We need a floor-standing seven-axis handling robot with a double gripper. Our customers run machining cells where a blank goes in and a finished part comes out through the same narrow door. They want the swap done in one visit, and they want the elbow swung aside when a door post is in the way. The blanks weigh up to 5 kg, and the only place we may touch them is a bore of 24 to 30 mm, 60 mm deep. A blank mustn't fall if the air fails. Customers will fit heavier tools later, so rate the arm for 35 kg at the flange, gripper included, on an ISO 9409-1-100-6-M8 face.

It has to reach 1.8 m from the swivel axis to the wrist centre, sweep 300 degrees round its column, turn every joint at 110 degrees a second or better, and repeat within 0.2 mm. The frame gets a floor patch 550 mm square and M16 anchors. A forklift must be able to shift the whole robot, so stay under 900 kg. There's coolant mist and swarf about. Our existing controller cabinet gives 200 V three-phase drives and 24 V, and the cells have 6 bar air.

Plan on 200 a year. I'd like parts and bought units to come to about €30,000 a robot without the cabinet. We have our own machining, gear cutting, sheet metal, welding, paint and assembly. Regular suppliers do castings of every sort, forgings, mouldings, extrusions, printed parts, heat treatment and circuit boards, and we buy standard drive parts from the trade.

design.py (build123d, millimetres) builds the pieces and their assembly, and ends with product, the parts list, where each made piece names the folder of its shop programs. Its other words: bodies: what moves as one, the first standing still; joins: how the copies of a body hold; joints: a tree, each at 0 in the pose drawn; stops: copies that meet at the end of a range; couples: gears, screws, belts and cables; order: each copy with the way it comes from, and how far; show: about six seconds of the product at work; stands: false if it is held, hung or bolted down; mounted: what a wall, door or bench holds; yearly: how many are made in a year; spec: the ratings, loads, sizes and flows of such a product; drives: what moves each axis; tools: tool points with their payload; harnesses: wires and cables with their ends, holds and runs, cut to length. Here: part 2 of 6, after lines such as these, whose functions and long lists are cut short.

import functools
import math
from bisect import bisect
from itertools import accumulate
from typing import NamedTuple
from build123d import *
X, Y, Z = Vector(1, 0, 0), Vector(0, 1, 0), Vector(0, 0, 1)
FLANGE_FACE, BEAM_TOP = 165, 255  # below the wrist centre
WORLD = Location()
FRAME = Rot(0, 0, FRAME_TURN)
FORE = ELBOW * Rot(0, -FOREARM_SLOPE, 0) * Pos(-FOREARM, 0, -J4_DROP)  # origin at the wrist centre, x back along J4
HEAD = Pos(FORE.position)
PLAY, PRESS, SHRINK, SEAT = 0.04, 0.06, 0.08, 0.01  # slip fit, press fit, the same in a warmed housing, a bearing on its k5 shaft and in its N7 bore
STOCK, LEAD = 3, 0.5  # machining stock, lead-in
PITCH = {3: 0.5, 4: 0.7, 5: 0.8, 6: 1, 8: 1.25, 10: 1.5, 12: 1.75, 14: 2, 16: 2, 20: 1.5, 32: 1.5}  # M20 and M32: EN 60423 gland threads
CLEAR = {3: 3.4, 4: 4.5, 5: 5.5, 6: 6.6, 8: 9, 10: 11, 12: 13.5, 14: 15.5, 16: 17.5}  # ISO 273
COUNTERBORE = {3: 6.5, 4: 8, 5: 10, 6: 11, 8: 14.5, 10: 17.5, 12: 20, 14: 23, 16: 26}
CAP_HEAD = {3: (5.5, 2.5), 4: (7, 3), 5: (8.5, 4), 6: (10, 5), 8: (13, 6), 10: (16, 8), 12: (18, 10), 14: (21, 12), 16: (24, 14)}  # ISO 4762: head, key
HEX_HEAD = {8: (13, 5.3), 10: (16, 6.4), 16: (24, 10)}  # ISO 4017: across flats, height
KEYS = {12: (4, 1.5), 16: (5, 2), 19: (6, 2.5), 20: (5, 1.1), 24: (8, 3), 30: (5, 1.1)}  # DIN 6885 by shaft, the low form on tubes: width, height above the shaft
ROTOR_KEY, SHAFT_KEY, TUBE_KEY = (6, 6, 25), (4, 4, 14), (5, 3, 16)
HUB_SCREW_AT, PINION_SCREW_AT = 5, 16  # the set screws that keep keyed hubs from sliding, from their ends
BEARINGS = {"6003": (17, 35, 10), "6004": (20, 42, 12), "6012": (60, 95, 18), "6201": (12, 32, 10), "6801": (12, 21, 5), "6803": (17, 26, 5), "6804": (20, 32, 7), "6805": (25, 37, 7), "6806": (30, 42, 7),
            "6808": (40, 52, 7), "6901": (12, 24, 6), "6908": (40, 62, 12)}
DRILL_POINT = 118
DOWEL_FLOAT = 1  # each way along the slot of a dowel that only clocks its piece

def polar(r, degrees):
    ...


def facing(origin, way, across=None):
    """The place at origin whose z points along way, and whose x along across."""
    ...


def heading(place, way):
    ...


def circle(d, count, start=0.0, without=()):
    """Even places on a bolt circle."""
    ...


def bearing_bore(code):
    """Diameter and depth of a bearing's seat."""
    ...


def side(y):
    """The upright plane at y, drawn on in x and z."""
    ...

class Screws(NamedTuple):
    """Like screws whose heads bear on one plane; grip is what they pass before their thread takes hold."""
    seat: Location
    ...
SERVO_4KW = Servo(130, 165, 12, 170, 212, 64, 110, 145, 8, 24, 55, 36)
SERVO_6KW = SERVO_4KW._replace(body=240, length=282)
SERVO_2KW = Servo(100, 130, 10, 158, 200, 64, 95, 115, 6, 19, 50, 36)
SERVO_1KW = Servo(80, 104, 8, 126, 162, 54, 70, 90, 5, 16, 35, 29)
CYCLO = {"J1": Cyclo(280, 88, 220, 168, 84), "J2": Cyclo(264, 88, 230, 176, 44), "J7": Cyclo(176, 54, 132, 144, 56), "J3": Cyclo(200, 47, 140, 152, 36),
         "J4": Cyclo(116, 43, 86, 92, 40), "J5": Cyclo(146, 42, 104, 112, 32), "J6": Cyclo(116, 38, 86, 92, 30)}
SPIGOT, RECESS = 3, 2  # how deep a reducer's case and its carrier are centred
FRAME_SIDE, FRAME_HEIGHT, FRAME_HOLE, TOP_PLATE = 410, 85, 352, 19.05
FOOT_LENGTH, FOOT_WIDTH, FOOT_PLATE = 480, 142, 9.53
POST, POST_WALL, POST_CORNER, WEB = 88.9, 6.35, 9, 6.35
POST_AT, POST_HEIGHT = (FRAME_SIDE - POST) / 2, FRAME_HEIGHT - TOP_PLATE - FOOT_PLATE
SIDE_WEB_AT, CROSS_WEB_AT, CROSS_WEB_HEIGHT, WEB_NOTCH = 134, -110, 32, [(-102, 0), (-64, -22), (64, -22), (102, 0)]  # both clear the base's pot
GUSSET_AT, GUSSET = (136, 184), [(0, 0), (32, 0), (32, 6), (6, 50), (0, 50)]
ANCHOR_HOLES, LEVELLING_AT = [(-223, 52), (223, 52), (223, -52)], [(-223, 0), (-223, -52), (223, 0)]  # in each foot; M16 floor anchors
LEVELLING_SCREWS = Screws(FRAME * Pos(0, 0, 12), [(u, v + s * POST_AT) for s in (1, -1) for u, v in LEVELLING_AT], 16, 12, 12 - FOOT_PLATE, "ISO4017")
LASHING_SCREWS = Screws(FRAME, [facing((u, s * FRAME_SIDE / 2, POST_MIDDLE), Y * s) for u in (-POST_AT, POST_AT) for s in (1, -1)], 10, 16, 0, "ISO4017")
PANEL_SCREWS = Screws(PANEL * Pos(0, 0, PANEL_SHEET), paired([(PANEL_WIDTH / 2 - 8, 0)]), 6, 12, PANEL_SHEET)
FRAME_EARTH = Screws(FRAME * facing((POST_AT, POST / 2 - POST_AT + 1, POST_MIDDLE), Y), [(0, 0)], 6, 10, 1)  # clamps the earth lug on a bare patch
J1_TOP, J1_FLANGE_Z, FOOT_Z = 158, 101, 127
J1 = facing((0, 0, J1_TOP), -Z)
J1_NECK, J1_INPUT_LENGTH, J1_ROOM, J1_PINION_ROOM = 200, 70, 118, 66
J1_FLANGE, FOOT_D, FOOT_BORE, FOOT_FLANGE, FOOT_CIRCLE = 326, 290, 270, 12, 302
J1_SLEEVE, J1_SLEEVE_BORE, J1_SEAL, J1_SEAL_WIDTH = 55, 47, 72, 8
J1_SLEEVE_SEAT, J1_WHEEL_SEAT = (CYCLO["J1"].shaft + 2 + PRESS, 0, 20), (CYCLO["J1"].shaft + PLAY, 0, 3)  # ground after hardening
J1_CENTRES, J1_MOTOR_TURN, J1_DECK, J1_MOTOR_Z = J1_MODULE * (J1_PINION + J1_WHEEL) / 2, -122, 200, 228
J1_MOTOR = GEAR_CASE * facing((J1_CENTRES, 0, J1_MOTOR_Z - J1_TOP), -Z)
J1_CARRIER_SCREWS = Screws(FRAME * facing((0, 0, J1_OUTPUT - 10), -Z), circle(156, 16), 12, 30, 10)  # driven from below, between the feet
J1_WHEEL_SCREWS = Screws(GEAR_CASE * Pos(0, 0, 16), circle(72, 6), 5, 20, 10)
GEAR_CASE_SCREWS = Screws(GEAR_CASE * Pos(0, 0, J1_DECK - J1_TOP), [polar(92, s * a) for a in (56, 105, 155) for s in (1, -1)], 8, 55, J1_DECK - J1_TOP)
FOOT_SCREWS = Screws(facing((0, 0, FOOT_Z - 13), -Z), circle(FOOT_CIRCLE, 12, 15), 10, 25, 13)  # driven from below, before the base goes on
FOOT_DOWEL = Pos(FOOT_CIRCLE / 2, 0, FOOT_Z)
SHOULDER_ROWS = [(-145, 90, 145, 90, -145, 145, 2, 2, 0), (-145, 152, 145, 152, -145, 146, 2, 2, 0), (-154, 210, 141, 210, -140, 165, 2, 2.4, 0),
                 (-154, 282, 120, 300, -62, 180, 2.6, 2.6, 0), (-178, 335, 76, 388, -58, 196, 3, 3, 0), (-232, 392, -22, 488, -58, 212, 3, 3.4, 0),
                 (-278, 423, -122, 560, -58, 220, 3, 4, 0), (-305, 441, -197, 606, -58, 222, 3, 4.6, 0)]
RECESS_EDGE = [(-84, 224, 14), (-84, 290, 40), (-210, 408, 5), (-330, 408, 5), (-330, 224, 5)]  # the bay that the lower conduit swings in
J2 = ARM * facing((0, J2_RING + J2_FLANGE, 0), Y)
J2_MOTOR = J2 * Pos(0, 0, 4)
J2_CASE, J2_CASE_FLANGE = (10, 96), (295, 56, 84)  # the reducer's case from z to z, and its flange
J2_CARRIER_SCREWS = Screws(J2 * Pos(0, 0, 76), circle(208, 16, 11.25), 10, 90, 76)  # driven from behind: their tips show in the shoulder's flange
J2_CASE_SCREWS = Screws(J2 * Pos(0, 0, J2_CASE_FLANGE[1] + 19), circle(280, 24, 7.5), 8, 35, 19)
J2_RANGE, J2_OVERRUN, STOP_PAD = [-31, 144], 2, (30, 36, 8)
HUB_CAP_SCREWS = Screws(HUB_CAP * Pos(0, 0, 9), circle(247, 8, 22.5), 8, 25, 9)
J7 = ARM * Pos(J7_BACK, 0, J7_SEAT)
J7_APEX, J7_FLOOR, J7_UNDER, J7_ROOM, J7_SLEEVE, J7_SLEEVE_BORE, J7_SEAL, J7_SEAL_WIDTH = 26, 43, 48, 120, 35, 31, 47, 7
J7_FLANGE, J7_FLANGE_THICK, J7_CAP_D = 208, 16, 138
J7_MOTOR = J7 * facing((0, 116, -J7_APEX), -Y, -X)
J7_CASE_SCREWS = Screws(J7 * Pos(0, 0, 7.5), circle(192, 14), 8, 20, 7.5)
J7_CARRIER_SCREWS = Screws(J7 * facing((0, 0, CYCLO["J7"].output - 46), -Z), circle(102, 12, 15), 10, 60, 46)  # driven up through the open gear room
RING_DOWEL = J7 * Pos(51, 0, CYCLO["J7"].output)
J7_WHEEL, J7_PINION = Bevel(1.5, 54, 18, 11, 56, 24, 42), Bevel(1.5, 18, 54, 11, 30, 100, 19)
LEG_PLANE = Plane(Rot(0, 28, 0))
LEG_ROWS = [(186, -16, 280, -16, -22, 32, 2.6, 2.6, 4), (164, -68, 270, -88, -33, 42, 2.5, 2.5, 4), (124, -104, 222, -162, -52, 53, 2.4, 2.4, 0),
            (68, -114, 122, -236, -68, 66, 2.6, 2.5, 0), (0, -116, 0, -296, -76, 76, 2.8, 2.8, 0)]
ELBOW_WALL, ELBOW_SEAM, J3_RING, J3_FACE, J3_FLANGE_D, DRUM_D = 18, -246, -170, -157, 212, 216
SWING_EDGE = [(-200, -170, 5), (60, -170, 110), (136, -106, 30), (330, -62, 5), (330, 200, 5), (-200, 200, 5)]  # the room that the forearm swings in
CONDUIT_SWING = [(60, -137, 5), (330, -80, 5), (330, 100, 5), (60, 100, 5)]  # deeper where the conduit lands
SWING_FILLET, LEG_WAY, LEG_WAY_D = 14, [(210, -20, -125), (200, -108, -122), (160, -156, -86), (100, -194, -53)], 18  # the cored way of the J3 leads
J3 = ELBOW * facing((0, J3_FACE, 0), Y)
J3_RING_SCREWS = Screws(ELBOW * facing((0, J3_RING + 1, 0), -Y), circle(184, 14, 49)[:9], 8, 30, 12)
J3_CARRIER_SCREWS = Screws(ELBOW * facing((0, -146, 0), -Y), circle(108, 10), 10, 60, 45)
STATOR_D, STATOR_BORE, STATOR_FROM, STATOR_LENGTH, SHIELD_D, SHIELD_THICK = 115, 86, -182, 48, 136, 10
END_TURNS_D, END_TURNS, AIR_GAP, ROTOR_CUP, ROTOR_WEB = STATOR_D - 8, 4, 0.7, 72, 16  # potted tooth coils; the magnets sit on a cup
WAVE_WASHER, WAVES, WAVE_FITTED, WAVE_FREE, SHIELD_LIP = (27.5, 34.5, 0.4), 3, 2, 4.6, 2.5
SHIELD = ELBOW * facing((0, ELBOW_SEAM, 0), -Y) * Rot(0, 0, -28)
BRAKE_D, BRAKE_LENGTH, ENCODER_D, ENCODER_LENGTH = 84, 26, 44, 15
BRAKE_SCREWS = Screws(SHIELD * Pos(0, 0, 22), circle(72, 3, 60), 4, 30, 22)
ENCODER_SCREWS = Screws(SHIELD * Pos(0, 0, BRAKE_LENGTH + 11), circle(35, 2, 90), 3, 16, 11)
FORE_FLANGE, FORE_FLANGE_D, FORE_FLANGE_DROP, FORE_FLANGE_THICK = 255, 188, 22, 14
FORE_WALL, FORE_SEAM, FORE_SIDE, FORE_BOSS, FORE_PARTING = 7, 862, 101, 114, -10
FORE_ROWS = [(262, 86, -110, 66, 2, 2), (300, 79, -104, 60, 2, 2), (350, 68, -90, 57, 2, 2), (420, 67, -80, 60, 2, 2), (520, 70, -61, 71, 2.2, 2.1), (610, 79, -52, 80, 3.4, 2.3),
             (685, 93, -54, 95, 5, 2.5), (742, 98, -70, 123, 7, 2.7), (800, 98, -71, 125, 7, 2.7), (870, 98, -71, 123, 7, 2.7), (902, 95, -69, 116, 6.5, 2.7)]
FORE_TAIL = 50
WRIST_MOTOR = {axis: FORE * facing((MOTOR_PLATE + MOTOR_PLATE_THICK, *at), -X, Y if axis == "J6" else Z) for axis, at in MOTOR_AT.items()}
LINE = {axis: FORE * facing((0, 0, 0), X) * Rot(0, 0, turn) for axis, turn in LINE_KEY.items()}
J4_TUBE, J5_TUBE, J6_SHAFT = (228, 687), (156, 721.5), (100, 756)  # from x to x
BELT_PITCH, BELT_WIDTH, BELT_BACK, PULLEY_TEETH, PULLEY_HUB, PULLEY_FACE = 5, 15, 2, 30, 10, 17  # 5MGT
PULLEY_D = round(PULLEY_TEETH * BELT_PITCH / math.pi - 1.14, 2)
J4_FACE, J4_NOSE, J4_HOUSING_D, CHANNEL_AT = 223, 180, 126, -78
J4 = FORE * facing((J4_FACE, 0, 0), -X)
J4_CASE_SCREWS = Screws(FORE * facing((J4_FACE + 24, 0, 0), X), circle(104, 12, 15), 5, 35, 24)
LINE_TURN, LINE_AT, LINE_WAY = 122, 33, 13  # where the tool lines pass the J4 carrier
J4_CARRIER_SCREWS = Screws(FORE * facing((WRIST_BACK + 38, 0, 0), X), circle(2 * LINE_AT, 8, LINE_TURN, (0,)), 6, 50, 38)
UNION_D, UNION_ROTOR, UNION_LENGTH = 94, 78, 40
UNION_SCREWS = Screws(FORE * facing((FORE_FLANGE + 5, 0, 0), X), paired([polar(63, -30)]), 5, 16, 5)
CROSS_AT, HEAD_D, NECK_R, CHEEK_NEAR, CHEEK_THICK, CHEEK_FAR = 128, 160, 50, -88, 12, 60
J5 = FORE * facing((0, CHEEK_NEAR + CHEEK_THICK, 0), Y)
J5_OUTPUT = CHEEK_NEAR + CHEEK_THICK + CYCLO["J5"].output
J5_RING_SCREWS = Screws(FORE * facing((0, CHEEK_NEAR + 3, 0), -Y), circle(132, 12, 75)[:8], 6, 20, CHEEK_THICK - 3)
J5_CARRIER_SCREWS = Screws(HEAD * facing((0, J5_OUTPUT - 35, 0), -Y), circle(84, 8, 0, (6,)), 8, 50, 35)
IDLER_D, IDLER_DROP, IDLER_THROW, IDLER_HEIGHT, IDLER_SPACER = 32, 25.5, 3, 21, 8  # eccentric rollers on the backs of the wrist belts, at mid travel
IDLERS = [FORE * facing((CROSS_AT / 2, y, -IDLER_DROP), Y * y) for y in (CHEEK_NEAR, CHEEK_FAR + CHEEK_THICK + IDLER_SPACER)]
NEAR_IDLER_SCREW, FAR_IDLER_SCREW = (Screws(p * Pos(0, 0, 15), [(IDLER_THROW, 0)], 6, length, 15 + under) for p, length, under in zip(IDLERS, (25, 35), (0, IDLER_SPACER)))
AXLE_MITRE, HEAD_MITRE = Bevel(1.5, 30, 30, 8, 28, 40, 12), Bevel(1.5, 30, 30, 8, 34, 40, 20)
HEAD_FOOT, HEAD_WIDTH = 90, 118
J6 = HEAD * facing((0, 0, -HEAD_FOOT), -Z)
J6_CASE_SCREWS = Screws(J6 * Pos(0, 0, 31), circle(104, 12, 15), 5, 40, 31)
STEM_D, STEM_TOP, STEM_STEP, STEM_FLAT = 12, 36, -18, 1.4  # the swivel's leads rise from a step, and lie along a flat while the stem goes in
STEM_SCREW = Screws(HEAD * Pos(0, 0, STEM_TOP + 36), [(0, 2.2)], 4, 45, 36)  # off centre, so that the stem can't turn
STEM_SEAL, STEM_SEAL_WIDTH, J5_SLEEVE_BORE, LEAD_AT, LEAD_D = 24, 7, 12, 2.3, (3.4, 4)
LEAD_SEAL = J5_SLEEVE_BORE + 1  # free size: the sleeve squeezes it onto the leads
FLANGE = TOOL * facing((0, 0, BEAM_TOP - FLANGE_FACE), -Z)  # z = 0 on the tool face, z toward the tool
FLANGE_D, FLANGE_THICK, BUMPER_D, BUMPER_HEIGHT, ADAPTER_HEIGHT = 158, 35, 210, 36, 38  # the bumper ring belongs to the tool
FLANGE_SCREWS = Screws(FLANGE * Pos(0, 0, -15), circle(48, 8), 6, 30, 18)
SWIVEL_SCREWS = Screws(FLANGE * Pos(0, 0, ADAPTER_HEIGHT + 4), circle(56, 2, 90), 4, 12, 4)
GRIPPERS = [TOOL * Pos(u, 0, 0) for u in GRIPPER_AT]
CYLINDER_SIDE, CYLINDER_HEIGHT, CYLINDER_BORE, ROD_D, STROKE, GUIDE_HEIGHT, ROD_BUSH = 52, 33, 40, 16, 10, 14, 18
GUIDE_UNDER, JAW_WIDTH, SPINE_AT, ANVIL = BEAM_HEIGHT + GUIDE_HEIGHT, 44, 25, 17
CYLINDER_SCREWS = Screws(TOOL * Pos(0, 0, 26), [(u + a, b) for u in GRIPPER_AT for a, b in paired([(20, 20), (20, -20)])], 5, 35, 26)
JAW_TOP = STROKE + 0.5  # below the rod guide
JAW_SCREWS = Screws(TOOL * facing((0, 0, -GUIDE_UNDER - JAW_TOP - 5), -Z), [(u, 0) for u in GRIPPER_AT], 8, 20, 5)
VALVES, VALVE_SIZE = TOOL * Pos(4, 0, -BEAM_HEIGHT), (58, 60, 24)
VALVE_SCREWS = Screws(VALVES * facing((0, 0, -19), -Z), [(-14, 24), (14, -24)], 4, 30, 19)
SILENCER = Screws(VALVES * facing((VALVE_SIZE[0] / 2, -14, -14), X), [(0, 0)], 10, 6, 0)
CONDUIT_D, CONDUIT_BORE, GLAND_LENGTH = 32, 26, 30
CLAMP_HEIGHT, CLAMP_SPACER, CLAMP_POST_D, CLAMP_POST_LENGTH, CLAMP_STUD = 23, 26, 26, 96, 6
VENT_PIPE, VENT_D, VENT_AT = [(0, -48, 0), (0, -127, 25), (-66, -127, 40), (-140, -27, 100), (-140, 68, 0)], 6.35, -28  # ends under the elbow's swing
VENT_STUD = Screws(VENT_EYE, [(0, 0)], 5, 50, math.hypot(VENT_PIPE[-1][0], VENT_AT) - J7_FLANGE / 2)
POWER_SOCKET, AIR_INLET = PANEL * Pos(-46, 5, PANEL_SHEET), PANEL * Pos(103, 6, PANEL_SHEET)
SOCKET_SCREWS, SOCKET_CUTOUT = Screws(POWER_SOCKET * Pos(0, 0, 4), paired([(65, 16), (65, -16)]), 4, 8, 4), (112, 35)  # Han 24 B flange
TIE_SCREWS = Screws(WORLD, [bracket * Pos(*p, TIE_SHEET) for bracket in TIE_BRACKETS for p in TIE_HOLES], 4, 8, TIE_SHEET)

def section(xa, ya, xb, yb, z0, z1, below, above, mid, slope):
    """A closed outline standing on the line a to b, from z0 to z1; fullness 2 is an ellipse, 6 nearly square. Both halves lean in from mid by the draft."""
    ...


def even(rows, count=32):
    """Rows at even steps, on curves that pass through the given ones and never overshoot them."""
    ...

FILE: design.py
def flow(rows, wall=0.0, end=None, at=Plane.XY, draft=1.5):
    """A smooth solid through rows, or with wall the room inside it. end: (depth, fullness across, fullness in height) of the dome beyond the last row."""
    laid = []
    for xa, ya, xb, yb, z0, z1, *rest in rows:
        step = complex(xb - xa, yb - ya) / math.hypot(xb - xa, yb - ya) * wall
        laid.append((xa + step.real, ya + step.imag, xb - step.real, yb - step.imag, z0 + wall, z1 - wall, *rest))
    if end:
        (xa, ya, xb, yb, z0, z1, below, above, mid), before = laid[-1], laid[-2]
        middle, half = complex(xa + xb, ya + yb) / 2, complex(xb - xa, yb - ya) / 2
        ahead = half * 1j / abs(half)
        ahead *= math.copysign(end[0] - wall, ((middle - complex(before[0] + before[2], before[1] + before[3]) / 2) / ahead).real)
        for u in (0.25, 0.5, 0.7, 0.85, 0.94, 0.985, 0.997):
            wide, high = ((1 - u ** n) ** (1 / n) for n in end[1:])
            a, b = middle + ahead * u - half * wide, middle + ahead * u + half * wide
            laid.append((a.real, a.imag, b.real, b.imag, mid + (z0 - mid) * high, mid + (z1 - mid) * high, below, above, mid))
    return Solid.make_loft([at * section(*r, math.tan(math.radians(draft))) for r in even(laid)])


def outline(corners, plane=Plane.XY, inset=0.0):
    """A face with corners (x, y, radius), given anticlockwise, its edges moved in by inset."""
    arcs = []
    for (xa, ya, _), (x, y, r), (xb, yb, _) in zip(corners[-1:] + corners[:-1], corners, corners[1:] + corners[:1]):
        come, go = Vector(x - xa, y - ya).normalized(), Vector(xb - x, yb - y).normalized()
        turn = math.atan2(come.cross(go).Z, come.dot(go))
        inward, hand = Z.cross(come + go).normalized(), math.copysign(1, turn)
        corner, r = Vector(x, y) + inward * (inset / math.cos(turn / 2)), max(r - hand * inset, min(r, 4))
        run = r * abs(math.tan(turn / 2))
        arcs.append((corner - come * run, corner + inward * (hand * r * (1 / math.cos(turn / 2) - 1)), corner + go * run))
    return plane * Face(Wire([e for a, b in zip(arcs, arcs[1:] + arcs[:1]) for e in (Edge.make_three_point_arc(*a), Edge.make_line(a[2], b[0]))]))


def oblong(x0, x1, y0, y1, r):
    return [(x0, y0, r), (x1, y0, r), (x1, y1, r), (x0, y1, r)]


def pear(r0, r1, centres, plane=Plane.XY):
    """The face round two circles, one at the origin and one further along x."""
    a = math.degrees(math.acos((r0 - r1) / centres))
    first, second = [Vector(polar(r0, t)) for t in (a, 180, -a)], [Vector(polar(r1, t)) + X * centres for t in (-a, 0, a)]
    return plane * Face(Wire([Edge.make_three_point_arc(*first), Edge.make_line(first[2], second[0]), Edge.make_three_point_arc(*second), Edge.make_line(second[2], first[0])]))


def slab(corners, levels):
    """A solid across y through one outline at several (y, inset): its draft and its chamfers."""
    return Solid.make_loft([outline(corners, side(y), inset).outer_wire() for y, inset in levels], ruled=True)


def rod(place, d, z0, z1):
    return Solid.make_cylinder(d / 2, z1 - z0, Plane(place * Pos(0, 0, z0)))


def spun(profile, place=WORLD, degrees=360):
    """The solid that a profile of (radius, z) sweeps about z."""
    return place * Solid.revolve(Face(Wire.make_polygon([(r, 0, z) for r, z in profile])), degrees, Axis.Z)


def stepped(outside, inside=(), lead=LEAD):
    """A lathe profile from steps (diameter, from z, to z) outside and inside, with a lead-in chamfer on every outer corner."""
    walls = [(d / 2, z) for d, *ends in outside for z in ends]
    walls += [(d / 2, z) for d, *ends in inside for z in ends][::-1] or [(0, walls[-1][1]), (0, walls[0][1])]
    profile = []
    for a, p, b in zip(walls[-1:] + walls[:-1], walls, walls[1:] + walls[:1]):
        come, go = Vector(p) - Vector(a), Vector(b) - Vector(p)
        size = min(lead, come.length / 2.5, go.length / 2.5) if p[0] and come.cross(go).Z > 0 else 0
        profile += [tuple(Vector(p) - come.normalized() * size)[:2], tuple(Vector(p) + go.normalized() * size)[:2]] if size >= 0.2 else [p]
    return profile


def spur_outline(module, teeth):
    """Involute teeth of 20 degrees, the first on +x."""
    pitch, angle = module * teeth / 2, math.radians(20)
    base, root, tip = pitch * math.cos(angle), pitch - 1.25 * module, pitch + module

    def half(r):
        a = math.acos(min(1, base / r))
        return math.degrees((math.pi * module / 2 - BACKLASH * module) / (2 * pitch) + math.tan(angle) - angle - math.tan(a) + a)

    radii, edges = (max(base, root), pitch, tip), []
    for k in range(teeth):
        mid = 360 * k / teeth
        for s in (-1, 1):
            edges.append(Edge.make_three_point_arc(*(polar(r, mid + s * half(r)) for r in radii)))
            if base > root:
                edges.append(Edge.make_line(*(polar(r, mid + s * half(r)) for r in (root, base))))
        edges.append(Edge.make_three_point_arc(*(polar(tip, mid + s * half(tip)) for s in (-1, 0, 1))))
        edges.append(Edge.make_three_point_arc(*(polar(root, mid + a) for a in (half(root), 180 / teeth, 360 / teeth - half(root)))))
    return Face(Wire(edges))


BACKLASH = 0.04  # of the module


# ================================================================ machined features
class Cut(NamedTuple):
    """A machined feature, kept for the piece's program. z of each place points at the tool; it cuts from above down to -depth."""
    kind: str
    places: list = ()
    d: float = 0
    depth: float = 0
    above: float = 0
    more: object = None
    solids: list = ()


IN_WORK = []


def piece(place=WORLD):
    """Marks a piece's function: where its first copy sits, and, once it is built, the features that were cut in it."""
    def marked(build):
        @functools.cache
        @functools.wraps(build)
        def make():
            IN_WORK.append(make)
            part = build()
            IN_WORK.pop()
            return part
        make.place, make.cuts = place, []
        return make
    return marked


def local(place):
    """A place in the product, seen from the piece in work."""
    return IN_WORK[-1].place.inverse() * place


def cut(feature, solids):
    IN_WORK[-1].cuts.append(feature._replace(solids=solids if isinstance(solids, list) else [solids]))
    add(solids, mode=Mode.SUBTRACT)


def turned(profile):
    IN_WORK[-1].cuts.append(Cut("turn", more=profile))
    with BuildSketch(Plane.XZ) as half:
        Polygon(*profile, align=None)
    revolve(half.sketch, Axis.Z)


def bored(place, d, depth, above=0.0, lead=0.0):
    """A round seat with a flat floor; one with a lead-in chamfer is a fit."""
    mouth = [(d / 2, -lead), (d / 2 + lead, 0), (0, 0)] if lead else [(d / 2, above), (0, above)]
    cut(Cut("bore", [place], d, depth, above, lead), spun([(0, -depth), (d / 2, -depth), *mouth], place))


def drill_shape(d, depth, above):
    return [(0, -depth - d / 2 / math.tan(math.radians(DRILL_POINT / 2))), (d / 2, -depth), (d / 2, above), (0, above)]


def drilled(places, d, depth, above=0.0, kind="drill"):
    cut(Cut(kind, places, d, depth, above), [spun(drill_shape(d, depth, above), p) for p in places])


def reamed(places, d, depth):
    """An H7 hole; its pilot is drilled a little deeper."""
    shape = [*drill_shape(d - (0.1 if d < 13 else 0.5), depth + 1, -depth)[:2], (d / 2, -depth), (d / 2, 0), (0, 0)]
    cut(Cut("ream", places, d, depth), [spun(shape, p) for p in places])


def spotted(places, d, above):
    """Counterbores or spot faces, down to the places."""
    cut(Cut("spot", places, d, 0, above), [rod(p, d, 0, above) for p in places])


def tap_drill(size, pitch=None):
    return round(size - (pitch or PITCH[size]) + 0.01, 1)


def tapped(places, size, depth, above=0.0, pitch=None):
    """Threads at their major diameter; the tap drill goes two pitches deeper."""
    pitch = pitch or PITCH[size]
    shape = [*drill_shape(tap_drill(size, pitch), depth + 2 * pitch, -depth)[:3], (size / 2, -depth), (size / 2, above), (0, above)]
    cut(Cut("tap", places, size, depth, above, pitch), [spun(shape, p) for p in places])


def threads_for(screws, through=0.0, above=0.0, only=slice(None)):
    """The tapped holes that these screws go into: blind, or through a wall of that thickness."""
    depth = (through or screws.length - screws.grip) + 2 * PITCH[screws.size]
    tapped([local(p) * Pos(0, 0, -screws.grip) for p in screws.places[only]], screws.size, depth, above)


def holes_for(screws, sunk=0.0, start=0.0, only=slice(None)):
    """The clearance holes that these screws pass, from start below their heads; sunk is the depth of their counterbores."""
    seats = [local(p) for p in screws.places[only]]
    if sunk:
        spotted(seats, COUNTERBORE[screws.size], sunk)
    drilled([p * Pos(0, 0, -start) for p in seats], CLEAR[screws.size], screws.grip - start + 0.5)


def holes_from_behind(screws, sunk):
    """As holes_for, but drilled from the joint face."""
    seats = [local(p) for p in screws.places]
    drilled([p * facing((0, 0, -screws.grip), -Z) for p in seats], CLEAR[screws.size], screws.grip + 0.5)
    spotted(seats, COUNTERBORE[screws.size], sunk)


def countersunk(places, size, depth):
    """Holes for ISO 10642 screws whose heads lie flush."""
    hole, head = CLEAR[size] / 2, 1.12 * size
    cut(Cut("sink", places, 2 * hole, depth + 2, more=2 * head), [spun([(0, -depth - 2), (hole, -depth - 2), (hole, hole - head), (head, 0), (0, 0)], p) for p in places])


def pocket(floor, way, height, kind="pocket"):
    """Clears all above the face floor, toward the tool."""
    cut(Cut(kind, [facing(floor.center(), way)], above=height, more=floor), Solid.extrude(floor, Vector(way).normalized() * height))


def faced(floor, way, height=STOCK + 1):
    """Like a pocket, where the cutter is free to run over the edges."""
    pocket(floor, way, height, "face")


def profiled(floor, way, height):
    """Clears all round the face floor, toward the tool."""
    place = facing(floor.center(), way)
    cut(Cut("profile", [place], above=height, more=floor), rod(place, 1200, 0, height).cut(Solid.extrude(floor, Vector(way) * height)))


def billet(x, y, z):
    """A squared block between these limits."""
    IN_WORK[-1].cuts.append(Cut("billet", more=(x, y, z)))
    with Locations((x[0], y[0], z[0])):
        Box(x[1] - x[0], y[1] - y[0], z[1] - z[0], align=Align.MIN)


def key_shape(d, z0, z1, play=0.0):
    width, high = KEYS[d]
    return Solid.make_box(d / 2 + high + 6 * play, width + play, z1 - z0, Plane((0, -(width + play) / 2, z0)))


def keyway(d, z0, z1):
    """A DIN 6885 keyway on +x of a bore along z."""
    cut(Cut("keyway", d=d, more=(z0, z1)), key_shape(d, z0, z1, PLAY))


def key_outline(key, place=WORLD):
    width, _, length = key
    return outline(oblong(-length / 2, length / 2, -width / 2, width / 2, width / 2 - 0.01), Plane(place))


def key_place(d, key, z):
    """The floor of a key's seat, on +x of a shaft along z."""
    return facing((d / 2 + KEYS[d][1] - key[1], 0, z), X, Z)


def keyseat(d, key, z):
    pocket(key_outline(key, key_place(d, key, z)), X, key[1])


def slotted(place, d, depth):
    """A dowel's slot, along x of the place."""
    pocket(key_outline((d, depth, d + 2 * DOWEL_FLOAT), place * Pos(0, 0, -depth)), heading(place, Z), depth)


def toothed(module, teeth, z0, z1):
    gaps = Face(Wire.make_circle(module * (teeth / 2 + 2))).cut(spur_outline(module, teeth)).faces()[0]
    cut(Cut("teeth", d=module, more=(teeth, z0, z1)), Solid.extrude(Pos(0, 0, z0) * gaps, Z * (z1 - z0)))


def flat(d, z0, z1, depth=1.0, turn=0):
    """A driving flat on a shaft along z."""
    floor = Rot(0, 0, turn) * (Plane.YZ.offset(d / 2 - depth) * Face(Wire.make_polygon([(-d, z0), (d, z0), (d, z1), (-d, z1)])))
    pocket(floor, Vector(polar(1, turn)), depth + 1)


def radial(d, z, turn=0):
    """The place on a round of diameter d about z, looking outward."""
    return Rot(0, 0, turn) * facing((d / 2, 0, z), X)


def beyond(place, start=0.0):
    """All that lies in front of a place's plane."""
    return rod(place, 1600, start, 600)


def bosses(screws, d, z0, z1, frame):
    """Round bosses along these screws, from their heads' plane, in the given frame."""
    return [rod(frame.inverse() * p, d, z0, z1) for p in screws.places]


# ================================================================ the links' bodies: each casting is an outer body less a room
@functools.cache
def shoulder_skin(wall=0.0):
    return flow(SHOULDER_ROWS, wall, (97, 2, 4), Plane.XZ)


def conduit_bay(wall=0.0):
    return Rot(0, 0, J1_MOTOR_TURN + 90) * Solid.extrude(outline(RECESS_EDGE, side(-250), -wall), Y * 500)


@functools.cache
def leg_skin(wall=0.0):
    return flow(LEG_ROWS, wall, (76, 2.8, 2), LEG_PLANE, 0)


def swing_room(wall=0.0):
    """What the forearm, its root drum and its conduit sweep; the corners that it leaves in the elbow's leg are rounded."""
    def rounded(y, r, way=1):
        return [(y + way * (r - b), r - a) for a, b in (polar(r, t) for t in (90, 67.5, 45, 22.5, 0))][::way]
    forearm = [*rounded(-FORE_SIDE - 4 - wall, SWING_FILLET), *rounded(wall - 15, 4, -1)]
    conduit = [*rounded(-FORE_SIDE - wall, SWING_FILLET), *rounded(wall - 33, SWING_FILLET, -1)]
    drum = [(160 + wall - inset, y) for y, inset in rounded(J3_FACE + STOCK - wall, SWING_FILLET + wall)]
    return [*(slab(edge, [(y, inset - wall) for y, inset in levels]) for edge, levels in ((SWING_EDGE, forearm), (CONDUIT_SWING, conduit))),
            spun([(0, drum[0][1]), *drum, (160 + wall, -20), (0, -20)], facing((0, 0, 0), Y))]


@functools.cache
def fore_skin(wall=0.0):
    rows = [(x, -half, x, half, z0, z1, below, above, FORE_PARTING) for x, half, z0, z1, below, above in FORE_ROWS]
    return flow(rows, wall, (FORE_TAIL, 3, 3))


# ================================================================ standard and bought parts
def hexagon(flats, z0, z1):
    return Solid.extrude(Face(Wire.make_polygon([(*p, z0) for p in circle(flats / math.cos(math.pi / 6), 6)])), Z * (z1 - z0))


def prism(corners, z0, z1, place=WORLD):
    return place * Solid.extrude(outline(corners, Plane.XY.offset(z0)), Z * (z1 - z0))


def disc(place, d):
    return place * Face(Wire.make_circle(d / 2))


def shank(d, length):
    tip = min(0.6, 0.12 * d)
    return [(0, -length), (d / 2 - tip, -length), (d / 2, tip - length)]


@functools.cache
def make_screw(kind, d, length):
    with BuildPart() as screw:
        if kind == "ISO4017":
            flats, high = HEX_HEAD[d]
            corner = flats / 2 / math.cos(math.pi / 6)
            add(spun([*shank(d, length), (d / 2, 0), (flats / 2 - 0.1, 0), (corner + 0.1, 0.15 * high), (corner + 0.1, 0.85 * high), (flats / 2 - 0.1, high), (0, high)]))
            add(hexagon(flats, -length, high), mode=Mode.INTERSECT)
        elif kind == "ISO10642":
            add(spun([*shank(d, length), (d / 2, -0.62 * d), (1.12 * d, 0), (0, 0)]))
            add(hexagon(CAP_HEAD[d][1] - 1, -0.44 * d, 0), mode=Mode.SUBTRACT)
        elif kind == "ISO4026":
            add(spun([*shank(d, length), (d / 2, 0), (0, 0)]))
            add(hexagon(d / 2, -0.39 * length, 0), mode=Mode.SUBTRACT)
        else:
            (head, key), high = CAP_HEAD[d], d if kind == "ISO4762" else 9
            add(spun([*shank(d, length), (d / 2, 0), (head / 2, 0), (head / 2, high - 0.1 * d), (head / 2 - 0.09 * d, high), (0, high)]))
            add(hexagon(key, 0.45 * high, high), mode=Mode.SUBTRACT)
    return screw.part


def fitted(screws):
    return [p * make_screw(screws.kind, screws.size, screws.length) for p in screws.places]


@functools.cache
def make_round(outside, inside=(), lead=LEAD):
    """A bought part of stepped diameters: a dowel, seal, grommet or spacer."""
    with BuildPart() as part:
        add(spun(stepped(outside, inside, lead)))
    return part.part


def make_key(key):
    return Solid.extrude(key_outline(key), Z * key[1])


def make_lip_seal(shaft, outside, width):
    return make_round(((outside, 0, width),), ((shaft, 0, 2), (shaft + 2, 2, width)))


def make_o_ring(bore, cord):
    return Solid.make_torus((bore + cord) / 2, cord / 2)


def make_wave_washer():
    """As fitted: its crests stand a little into the ring that they press."""
    *sizes, thick = WAVE_WASHER
    rise = (WAVE_FITTED + 0.2 - thick) / 2
    rims = [Edge.make_spline([(*polar(d / 2, a), rise - polar(rise, WAVES * a)[0]) for a in range(0, 360, 10)], periodic=True, parameters=list(range(37))) for d in sizes]
    return Solid.extrude(Face.make_surface_from_curves(*rims), Z * thick)


def make_stop_pad():
    wide, long, thick = STOP_PAD
    return prism(oblong(-wide / 2, wide / 2, -long / 2, long / 2, 2), 0, thick)


def make_dowel(d, length):
    return make_round(((d, 0, length),), (), d / 10)


def make_inner_ring(code):
    d, outer, width = BEARINGS[code]
    return make_round(((d + 0.32 * (outer - d), 0, width),), ((d, 0, width),), 0)


def make_outer_ring(code):
    d, outer, width = BEARINGS[code]
    step = 0.32 * (outer - d)
    return make_round(((outer, 0, width),), ((outer - step, 0, 0.3), (d + step + 0.1, 0.3, width - 0.3), (outer - step, width - 0.3, width)), 0)


def motor_outline(servo, room=0.0):
    """The square frame, its corners cut off."""
    a = servo.square / 2
    b = math.sqrt(servo.diagonal ** 2 / 4 - a * a)
    corners = [(a, -b), (a, b), (b, a), (-b, a), (-a, b), (-a, -b), (-b, -a), (b, -a)]
    return outline([(x, y, 4) for x, y in corners], inset=-room)


def motor_screws(servo, place, length):
    return Screws(place * facing((0, 0, -servo.flange), -Z), circle(servo.bolts, 4, 45), servo.screw, length, servo.flange)


def sockets(servo):
    """The mouths of a motor's power and encoder sockets."""
    return [radial(2 * servo.socket, z, 45) for z in (-servo.body - 10, 8 - servo.length)]


@functools.cache
def make_motor_case(servo):
    with BuildPart() as case:
        extrude(motor_outline(servo), servo.body, dir=-Z)
        channel = CAP_HEAD[servo.screw][0] / 2 + 2
        add([prism(oblong(servo.bolts / 2 - channel, servo.square, -channel - 1, channel + 1, channel), -servo.body, -servo.flange, Rot(0, 0, 45 + 90 * k)) for k in range(4)], mode=Mode.SUBTRACT)
        add([spun(stepped([(servo.cap, -servo.length, -servo.body + 3)], lead=3)), spun(stepped([(servo.pilot - PLAY, -1, 3)]))])
        add([prism(oblong(-10, 10, -7, 7, 1), -16, 0, p) for p in sockets(servo)])
        add([rod(Pos(*p), CLEAR[servo.screw], -servo.flange, 0) for p in circle(servo.bolts, 4, 45)], mode=Mode.SUBTRACT)
        add(spun(stepped([(servo.square / 2 + 1, 29.95 - servo.body, -19.95), (servo.shaft + 0.1, -19.95, 3)], lead=0)), mode=Mode.SUBTRACT)
    return case.part


@functools.cache
def make_motor_rotor(servo):
    with BuildPart() as rotor:
        add(spun(stepped([(servo.square / 2, 30 - servo.body, -20), (servo.shaft - PLAY / 2, -20, servo.reach)])))
        add(key_shape(servo.shaft, 8 if servo.shaft > 16 else 5, servo.reach - 1))
    return rotor.part


MOTOR_SCREWS = {"J1": motor_screws(SERVO_4KW, J1_MOTOR, 25), "J2": motor_screws(SERVO_6KW, J2_MOTOR, 25), "J7": motor_screws(SERVO_2KW, J7_MOTOR, 20),
                **{axis: motor_screws(SERVO_1KW, place, 16) for axis, place in WRIST_MOTOR.items()}}


def race(d, z0, z1, cyclo, ridge, gap=0.0):
    a, b = cyclo.length / 3 - gap / 2, 2 * cyclo.length / 3 + gap / 2
    return [(d + gap, z0, a), (d + ridge + gap, a, b), (d + gap, b, z1)]


def reducer_case(c):
    add(spun(stepped([(c.spigot - PLAY, 0.5 - SPIGOT, 0), (c.case - PLAY, 0, c.length)], race(c.carrier - PLAY, 0.5 - SPIGOT, c.length, c, 8, 0.1))))


def reducer_carrier(c):
    add(spun(stepped(race(c.carrier - PLAY, 1, c.output, c, 8), race(c.shaft, 1, c.output, c, 4, 0.1))))


def reducer_input(c, stub, bore, length=None):
    """The input shaft: stub is its steps outside the case."""
    steps = [*stub[:-1], *race(c.shaft, stub[-1], length or c.length, c, 4)]
    add(spun(stepped(steps, [(bore, steps[0][1], steps[-1][2])])))


def j1_carrier_steps(z0, z1, gap=0.0):
    c, step = CYCLO["J1"], J1_TOP - FOOT_Z + 6 - gap
    return [(J1_NECK - 44 + gap, z0, step), (c.carrier + 8 + gap, step, 70 + gap), (c.carrier - PLAY + gap, 70 + gap, z1)]


@piece(J1)
def make_j1_case():
    c, seat, under = CYCLO["J1"], J1_TOP - FOOT_Z, J1_TOP - J1_FLANGE_Z
    with BuildPart() as case:
        add(spun(stepped([(c.spigot - PLAY, 0.5 - SPIGOT, 0), (J1_NECK, 0, seat - SPIGOT), (FOOT_BORE - 0.1, seat - SPIGOT, seat), (J1_FLANGE, seat, under), (c.case, under, c.length)], j1_carrier_steps(0.5 - SPIGOT, c.length, 0.1))))
        holes_for(FOOT_SCREWS, under - seat - FOOT_SCREWS.grip)
        reamed([local(FOOT_DOWEL)], 8, 8)
        threads_for(GEAR_CASE_SCREWS)
    return case.part


@piece(J1)
def make_j1_carrier():
    c = CYCLO["J1"]
    seat = c.output - J1_SLEEVE_SEAT[2]
    with BuildPart() as carrier:
        add(spun(stepped(j1_carrier_steps(1, c.output), [*race(c.shaft, 1, seat, c, 4, 0.1), (J1_SLEEVE_SEAT[0] - PRESS, seat, c.output)])))
        threads_for(J1_CARRIER_SCREWS)
    return carrier.part


@piece(J1)
def make_j1_input():
    with BuildPart() as shaft:
        reducer_input(CYCLO["J1"], [-6], J1_SLEEVE + 3, J1_INPUT_LENGTH)
        threads_for(J1_WHEEL_SCREWS)
    return shaft.part


@piece(J2)
def make_j2_case():
    c, (start, end), (_, seat, back) = CYCLO["J2"], J2_CASE, J2_CASE_FLANGE
    with BuildPart() as case:
        add(spun(stepped([(c.case - 0.1, start, seat), J2_CASE_FLANGE, (c.case - 0.1, back, end)], race(c.carrier - PLAY, start, end, c, 8, 0.1))))
        holes_for(J2_CASE_SCREWS, 9)
        threads_for(HUB_CAP_SCREWS)
    return case.part


@piece(J2)
def make_j2_carrier():
    c, motor = CYCLO["J2"], local(J2_MOTOR).position.Z
    with BuildPart() as carrier:
        add(spun(stepped([(c.spigot - 0.1, 0.5 - SPIGOT, 0), *race(c.carrier - PLAY, 0, c.output, c, 8)])))
        add(spun(stepped([(SERVO_6KW.diagonal + 3, -SPIGOT, motor), (SERVO_6KW.pilot, motor, motor + 4), *race(c.shaft, motor + 4, c.length + 1, c, 4, 0.1)], lead=0)), mode=Mode.SUBTRACT)
        holes_for(J2_CARRIER_SCREWS, 16)
        threads_for(MOTOR_SCREWS["J2"])
    return carrier.part


@functools.cache
def make_keyed_input(axis, d, start=1):
    with BuildPart() as shaft:
        reducer_input(CYCLO[axis], [start], d)
        add(key_shape(d, 0, CYCLO[axis].length, PLAY), mode=Mode.SUBTRACT)
    return shaft.part


@piece(J7)
def make_j7_case():
    with BuildPart() as case:
        reducer_case(CYCLO["J7"])
        add(spun(stepped([(J7_FLANGE, 0, J7_FLANGE_THICK)], [(CYCLO["J7"].case - 8, 0, J7_FLANGE_THICK)])))
        holes_for(J7_CASE_SCREWS, 9)
        threads_for(VENT_STUD)
    return case.part


@piece(J7)
def make_j7_carrier():
    with BuildPart() as carrier:
        reducer_carrier(CYCLO["J7"])
        holes_for(J7_CARRIER_SCREWS, 12)
        reamed([local(RING_DOWEL)], 8, 8)
        threads_for(TIE_SCREWS, only=slice(2, 4))
    return carrier.part


@piece(J7)
def make_j7_input():
    with BuildPart() as shaft:
        reducer_input(CYCLO["J7"], [(J7_WHEEL.bore + PRESS, -14, -2), -2], J7_SLEEVE + 2)
        bored(Pos(0, 0, CYCLO["J7"].length), J7_SEAL, J7_SEAL_WIDTH, lead=LEAD)
    return shaft.part


@piece(J3)
def make_j3_case():
    with BuildPart() as case:
        reducer_case(CYCLO["J3"])
        threads_for(J3_RING_SCREWS)
    return case.part


@piece(J3)
def make_j3_carrier():
    with BuildPart() as carrier:
        reducer_carrier(CYCLO["J3"])
        holes_for(J3_CARRIER_SCREWS, 11)
    return carrier.part


LINE_PASS = FORE * facing((J4_FACE - 1, *polar(LINE_AT, LINE_TURN)), -X)


@piece(J4)
def make_j4_case():
    with BuildPart() as case:
        reducer_case(CYCLO["J4"])
        threads_for(J4_CASE_SCREWS)
    return case.part


@piece(J4)
def make_j4_carrier():
    with BuildPart() as carrier:
        reducer_carrier(c := CYCLO["J4"])
        holes_for(J4_CARRIER_SCREWS, 9)
        add([rod(local(LINE_PASS), LINE_WAY, 0, c.output), rod(WORLD, 48, c.output - 0.2, c.output)], mode=Mode.SUBTRACT)
    return carrier.part


@piece(J4)
def make_j4_input():
    with BuildPart() as shaft:
        reducer_input(CYCLO["J4"], [-25], 22)
        socket = local(LINE["J4"]) * Pos(0, 0, J4_TUBE[0] - 1)
        add(rod(socket, 30, 0, 30) & prism(oblong(-13.55, 13.55, -20, 20, 1), 0, 30, socket), mode=Mode.SUBTRACT)
        add(spun([(0, -25), (16.5, -25), (13, -21.5), (0, -21.5)]), mode=Mode.SUBTRACT)
    return shaft.part


@piece(J5)
def make_j5_case():
    with BuildPart() as case:
        reducer_case(CYCLO["J5"])
        threads_for(J5_RING_SCREWS)
    return case.part


@piece(J5)
def make_j5_carrier():
    with BuildPart() as carrier:
        reducer_carrier(CYCLO["J5"])
        holes_for(J5_CARRIER_SCREWS, 11)
    return carrier.part


@piece(J5)
def make_j5_input():
    with BuildPart() as shaft:
        reducer_input(CYCLO["J5"], [(20 - PLAY / 2, -4 - PULLEY_HUB - PULLEY_FACE, -4), -4], 15)
        add(key_place(20, TUBE_KEY, -13) * make_key(TUBE_KEY))
    return shaft.part


@piece(J6)
def make_j6_case():
    with BuildPart() as case:
        reducer_case(CYCLO["J6"])
        holes_for(J6_CASE_SCREWS, 8)
    return case.part


@piece(J6)
def make_j6_carrier():
    with BuildPart() as carrier:
        reducer_carrier(CYCLO["J6"])
        threads_for(FLANGE_SCREWS)
    return carrier.part


@piece(J6)
def make_j6_input():
    with BuildPart() as shaft:
        reducer_input(CYCLO["J6"], [(20 - PLAY / 2, 20 - HEAD_FOOT, HEAD_MITRE.back - HEAD_FOOT), (26, HEAD_MITRE.back - HEAD_FOOT, 0), 0], 14)
        add(Rot(0, 0, -90) * key_place(20, TUBE_KEY, -59) * make_key(TUBE_KEY))
    return shaft.part


@functools.cache
def make_bevel(gear, fixing, half=0.0, bearing=None, journal=None):
    """A stock bevel gear with a finished bore. fixing: "key", a "blind key", a "flat" in the bore, or "press"; half turns the teeth by that part of a pitch; bearing sits in its face;
    journal: diameter and length of a bearing's seat on its hub."""
    m, cone = gear.module, math.atan2(gear.teeth, gear.mate)
    pitch = m * gear.teeth / 2
    small, virtual = 1 - gear.face * math.sin(cone) / pitch, pitch / math.cos(cone)

    def on_cone(h, k):
        return k * (pitch + h * m * math.cos(cone)), k * (h * m * math.sin(cone) - m * gear.mate / 2)

    bend = 0.75 * m / virtual
    flank = [(-1.6, 1.1 - 2 * bend), (0, 0.73), (1, 0.36 - bend)]
    tooth = Solid.make_loft([Wire.make_polygon([(on_cone(h, k)[0], s * w * m * k, on_cone(h, k)[1]) for s in (1, -1) for h, w in flank[::s]]) for k in (small + 0.01, 0.99)], ruled=True)
    d, length = journal or (gear.bore + 3.5, 1)
    nose = [(gear.hub / 2, length - gear.back), (d / 2, length - gear.back), (d / 2, -gear.back)] if journal or fixing == "key" else [(gear.hub / 2, -gear.back)]
    with BuildPart() as bevel:
        add(spun([(0, on_cone(-2, small)[1]), on_cone(-2, small), on_cone(-1.25, small), on_cone(-1.25, 1), on_cone(-2.6, 1), (gear.hub / 2, on_cone(-2.6, 1)[1]), *nose, (0, -gear.back)]))
        add([Rot(0, 0, 360 * (k + half) / gear.teeth) * tooth for k in range(gear.teeth)])
        floor = 36 - gear.back if fixing == "blind key" else 0
        bore = rod(WORLD, gear.bore, -gear.back, floor)
        add(bore.cut(beyond(radial(gear.bore - 2 + PLAY, 0))) if fixing == "flat" else bore, mode=Mode.SUBTRACT)
        if fixing == "flat":
            add(spun([(0, -gear.back), (gear.bore / 2 + 1.5, -gear.back), (gear.bore / 2 - 1.5, 3 - gear.back), (0, 3 - gear.back)]), mode=Mode.SUBTRACT)
        if "key" in fixing:
            add([key_shape(gear.bore, -gear.back, floor, PLAY), rod(radial(0, 7 - gear.back), 4, 0, gear.hub)], mode=Mode.SUBTRACT)
        if bearing:
            add(rod(WORLD, bearing_bore(bearing)[0], CROSS_AT + 1 - J5_TUBE[0], 0), mode=Mode.SUBTRACT)
    return bevel.part


@functools.cache
def make_pulley(bore, hub):
    """A stock steel pulley, hub first, with one flange."""
    top, r = PULLEY_HUB + PULLEY_FACE, PULLEY_D / 2
    groove = [(r - 2, -1.3, 1.2), (r - 0.3, -1.65, 0.5), (r + 0.3, -2.6, 0.1), (r + 0.3, 2.6, 0.1), (r - 0.3, 1.65, 0.5), (r - 2, 1.3, 1.2)]
    with BuildPart() as wheel:
        add(spun(stepped([(bore + 3.5, 0, 0.8), (hub, 0.8, PULLEY_HUB - 1.5), (PULLEY_D + 4, PULLEY_HUB - 1.5, PULLEY_HUB), (PULLEY_D, PULLEY_HUB, top)], [(bore, 0, top)], 0.3)))
        add([prism(groove, PULLEY_HUB, top, Rot(0, 0, 360 * k / PULLEY_TEETH)) for k in range(PULLEY_TEETH)], mode=Mode.SUBTRACT)
        add([key_shape(bore, 0, top, PLAY), rod(radial(0, HUB_SCREW_AT), 4, 0, hub)], mode=Mode.SUBTRACT)
    return wheel.part


@functools.cache
def make_belt():
    """A toothed belt round two like pulleys on x, its lower run pressed in by the idler; its teeth are left off."""
    pulley, idler = Vector(CROSS_AT / 2, 0), Vector(0, -IDLER_DROP)
    apart = (PULLEY_D + IDLER_D) / 2 + BELT_BACK + 0.02
    leaves = Vector(polar(1, 180 + math.degrees(math.atan2(IDLER_DROP, pulley.X) + math.acos(apart / (idler - pulley).length))))
    with BuildPart() as belt:
        for r, mode in ((PULLEY_D / 2 + BELT_BACK, Mode.ADD), (PULLEY_D / 2 + 0.02, Mode.SUBTRACT)):
            top, off, on = pulley + Y * r, pulley + leaves * r, idler - leaves * (apart - r)
            with BuildSketch():
                with BuildLine():
                    Line((0, r), top)
                    ThreePointArc(top, pulley + X * r, off)
                    Line(off, on)
                    RadiusArc(on, idler + Y * (apart - r), r - apart)
                    mirror(about=Plane.YZ)
                make_face()
            extrude(amount=BELT_WIDTH / 2, both=True, mode=mode)
    return belt.part


@piece(IDLERS[0])
def make_idler_eccentric():
    with BuildPart() as eccentric:
        add([spun(stepped([(20, 0, 8), (24, 8, 14), (20, 14, IDLER_HEIGHT)])), hexagon(21, IDLER_HEIGHT - 1, IDLER_HEIGHT + 2)])
        holes_for(NEAR_IDLER_SCREW, 9)
    return eccentric.part


def make_idler_roller():
    return make_round(((IDLER_D, 2, 19.5),), ((20.1, 2, 7.95), (24.1, 7.95, 14.05), (20.1, 14.05, 19.5)), 0.3)


def make_j3_stator():
    top = STATOR_LENGTH + END_TURNS
    return make_round(((END_TURNS_D, -END_TURNS, 0), (STATOR_D - 0.06, 0, STATOR_LENGTH), (END_TURNS_D, STATOR_LENGTH, top)), ((STATOR_BORE, -END_TURNS, top),))

def make_j3_rotor():
    return make_round(((STATOR_BORE - 2 * AIR_GAP, 0, STATOR_LENGTH),), ((30, 0, ROTOR_WEB), (ROTOR_CUP, ROTOR_WEB, STATOR_LENGTH)))


@piece(SHIELD)
def make_brake():
    with BuildPart() as brake:
        add(spun(stepped([(BRAKE_D, 0, BRAKE_LENGTH)], [(24, 0, 2), (56.2, 2, 9), (24, 9, BRAKE_LENGTH)])))
        holes_for(BRAKE_SCREWS, 5)
        threads_for(ENCODER_SCREWS)
    return brake.part


@piece(SHIELD)
def make_brake_disc():
    with BuildPart() as lining:
        add(rod(WORLD, 56, 2.1, 8.9))
        add(rod(WORLD, 15 + PLAY, 0, 10).cut(beyond(radial(13 + PLAY, 0))), mode=Mode.SUBTRACT)
    return lining.part


@piece(SHIELD * Pos(0, 0, BRAKE_LENGTH))
def make_encoder():
    with BuildPart() as encoder:
        add(spun(stepped([(ENCODER_D, 0, ENCODER_LENGTH)], [(12, 0, 2), (24.2, 2, 10), (12, 10, ENCODER_LENGTH)])))
        holes_for(ENCODER_SCREWS, 5)
    return encoder.part


UNION = FORE * facing((FORE_FLANGE, 0, 0), X)


@piece(UNION)
def make_union_stator():
    with BuildPart() as stator:
        add([prism(oblong(40, 70, -8, 8, 7), 0, UNION_SCREWS.grip, Rot(0, 0, a)) for a in (-30, -150)])
        add(spun(stepped([(UNION_D, 0, UNION_LENGTH)], [(UNION_ROTOR + 0.1, 0, 14.95), (UNION_ROTOR + 6.1, 14.95, 25.05), (UNION_ROTOR + 0.1, 25.05, UNION_LENGTH)])))
        holes_for(UNION_SCREWS)
    return stator.part


@piece(UNION)
def make_union_rotor():
    start = J4_FACE - 1 - FORE_FLANGE
    with BuildPart() as rotor:
        add(spun(stepped([(UNION_ROTOR, start, 15), (UNION_ROTOR + 6, 15, 25), (UNION_ROTOR, 25, UNION_LENGTH)], [(44, start, UNION_LENGTH)])))
        add(rod(local(LINE_PASS), LINE_WAY - 0.1, 0, 8))  # the outlet, by which the carrier turns it
    return rotor.part


@piece(HEAD)
def make_swivel_stem():
    with BuildPart() as stem:
        add(spun(stepped([(30, -FLANGE_FACE - 32, -FLANGE_FACE - 8), (STEM_D - PLAY, -FLANGE_FACE - 8, STEM_TOP)])))
        add(prism(oblong(-STEM_D, STEM_D, -STEM_D, -STEM_FLAT, 1), STEM_STEP, STEM_TOP), mode=Mode.SUBTRACT)
        threads_for(STEM_SCREW)
    return stem.part


@piece(HEAD * facing((0, J5_OUTPUT, 0), -Y))
def make_lead_seal():
    with BuildPart() as seal:
        add(spun(stepped([(LEAD_SEAL, 0, 8)])))
        add([rod(Pos(s * LEAD_AT, 0), d, 0, 8) for s, d in zip((1, -1), LEAD_D)], mode=Mode.SUBTRACT)
    return seal.part


@piece(FLANGE)
def make_swivel_body():
    with BuildPart() as swivel:
        add(spun(stepped([(45.9, 1, ADAPTER_HEIGHT), (66, ADAPTER_HEIGHT, ADAPTER_HEIGHT + 4)])))
        add(spun(stepped([(STEM_D + 0.06, 1, 7.95), (30.1, 7.95, 32.05)], lead=0)), mode=Mode.SUBTRACT)
        holes_for(SWIVEL_SCREWS)
    return swivel.part


@piece(GRIPPERS[0])
def make_cylinder():
    half = CYLINDER_SIDE / 2
    with BuildPart() as cylinder:
        add(prism(oblong(-half, half, -half, half, 3), 0, CYLINDER_HEIGHT))
        add(spun(stepped([(ROD_D + 0.05, 0, 8), (CYLINDER_BORE, 8, 16 + STROKE)], lead=0)), mode=Mode.SUBTRACT)
        holes_for(CYLINDER_SCREWS, 8, only=slice(4))
    return cylinder.part


@piece(GRIPPERS[0])
def make_piston():
    with BuildPart() as piston:
        add(spun(stepped([(ROD_D - 0.05, -GUIDE_UNDER - JAW_TOP, 8), (CYLINDER_BORE - 0.1, 8, 16)])))
        threads_for(JAW_SCREWS, only=slice(1))
    return piston.part


@piece(VALVES)
def make_valves():
    length, width, height = VALVE_SIZE
    with BuildPart() as valves:
        add(prism(oblong(-length / 2, length / 2, -width / 2, width / 2, 3), -height, 0))
        holes_for(VALVE_SCREWS, 6)
        threads_for(SILENCER)
    return valves.part


@piece(POWER_SOCKET)
def make_power_socket():
    with BuildPart() as socket:
        add([prism(oblong(-70, 70, -21.5, 21.5, 4), 0, 4), prism(oblong(-60, 60, -21.5, 21.5, 4), 4, 26), prism(oblong(-55, 55, -17, 17, 2), -16, 0)])
        add(prism(oblong(-56, 56, -17.5, 17.5, 2), 12, 26), mode=Mode.SUBTRACT)
        holes_for(SOCKET_SCREWS)
    return socket.part


@functools.cache
def make_fitting(thread, deep, flats, high, nose, bore=0):
    """A screw-in part with a hexagon: a plug, nipple or push-in fitting."""
    with BuildPart() as fitting:
        add([spun(stepped([(thread, -deep, 1), (nose, 1, high)])), hexagon(flats, 0, 4)])
        if bore:
            add(rod(WORLD, bore, high - 4, high), mode=Mode.SUBTRACT)
    return fitting.part


def make_thin_nut(d):
    with BuildPart() as nut:
        add(hexagon(HEX_HEAD[d][0], 0, d / 2))
        Hole(d / 2)
    return nut.part


@functools.cache
def make_tie_post(d, flats, length):
    with BuildPart() as pillar:
        add([spun([*shank(d, d), (d / 2, 0), (0, 0)]), hexagon(flats, 0, length)])
    return pillar.part


@functools.cache
def make_conduit_gland():
    with BuildPart() as gland:
        add([spun(stepped([(32, -12, 1), (39, 1, GLAND_LENGTH)], lead=1)), hexagon(40, 0, 7)])
        add(spun(stepped([(CONDUIT_BORE, -12, 10), (CONDUIT_D + 1, 10, GLAND_LENGTH)], lead=0)), mode=Mode.SUBTRACT)
    return gland.part


@functools.cache
def make_conduit_elbow():
    with BuildPart() as elbow:
        add([rod(WORLD, 20, -9, 0), spun(stepped([(38, 0, 46)], lead=4)), rod(radial(0, 26), 37, 0, GLAND_LENGTH)])
        add([rod(WORLD, 16, -9, 6), rod(WORLD, 32, 6, 41), rod(radial(0, 26), 26, 0, 20), rod(radial(0, 26), CONDUIT_D + 1, 20, GLAND_LENGTH)], mode=Mode.SUBTRACT)
    return elbow.part


@functools.cache
def make_conduit_clamp(stud):
    """A hinged clamp on a stud; the conduit runs along x."""
    ring = radial(0, CLAMP_HEIGHT)
    with BuildPart() as clamp:
        add([spun([*shank(CLAMP_STUD, stud), (CLAMP_STUD / 2, 0), (9, 0), (9, 6), (0, 6)]), spun(stepped([(CONDUIT_D + 9, -16, 16)], lead=1), ring)])
        add(prism(oblong(-10, 10, -28, 28, 3), CLAMP_HEIGHT - 5, CLAMP_HEIGHT + 5))
        add(rod(ring, CONDUIT_D + 1, -16, 16), mode=Mode.SUBTRACT)
    return clamp.part


@functools.cache
def make_vent_eye():
    with BuildPart() as eye:
        add([spun([*shank(VENT_STUD.size, VENT_STUD.length), (2.5, -4), (0, -4)]), Solid.make_sphere(8)])
        add(rod(radial(0, 0), VENT_D + 0.6, -9, 9), mode=Mode.SUBTRACT)
    return eye.part


# ================================================================ floor frame
@piece(FRAME * Pos(0, POST_AT, 0))
def make_foot():
    with BuildPart() as foot:
        with BuildSketch():
            RectangleRounded(FOOT_LENGTH, FOOT_WIDTH, 3)
            with Locations(*ANCHOR_HOLES):
                Circle(CLEAR[16] / 2, mode=Mode.SUBTRACT)
        extrude(amount=FOOT_PLATE)
        threads_for(LEVELLING_SCREWS, FOOT_PLATE, only=slice(len(LEVELLING_AT)))
    return foot.part


def post(holes):
    with BuildPart() as tube:
        with BuildSketch():
            RectangleRounded(POST, POST, POST_CORNER)
            RectangleRounded(POST - 2 * POST_WALL, POST - 2 * POST_WALL, POST_CORNER - POST_WALL, mode=Mode.SUBTRACT)
        extrude(amount=POST_HEIGHT / 2, both=True)
        for place, size in holes:
            tapped([place], size, POST_WALL + 2 * PITCH[size])
    return tube.part


@piece()
def make_front_post():
    return post([(radial(POST, 0, 90), LASHING_SCREWS.size)])


@piece()
def make_rear_post():
    return post([(radial(POST, 0, 90), LASHING_SCREWS.size), (Pos(0, PANEL_SCREWS.points[0][0] - POST_AT) * radial(POST, 0), PANEL_SCREWS.size), (radial(POST, 0, 270), FRAME_EARTH.size)])


def web(length, height, notch=()):
    with BuildPart() as plate:
        with BuildSketch():
            Rectangle(length, height, align=(Align.CENTER, Align.MIN))
            if notch:
                Polygon(*[(x, height + y) for x, y in notch], align=None, mode=Mode.SUBTRACT)
        extrude(amount=TOP_PLATE)
    return plate.part


@piece()
def make_side_web():
    return web(FRAME_SIDE - 2 * POST, POST_HEIGHT, WEB_NOTCH)


@piece()
def make_cross_web():
    return web(2 * SIDE_WEB_AT, CROSS_WEB_HEIGHT)


@piece()
def make_gusset():
    with BuildPart() as gusset:
        with BuildSketch():
            Polygon(*GUSSET, align=None)
        extrude(amount=WEB)
    return gusset.part
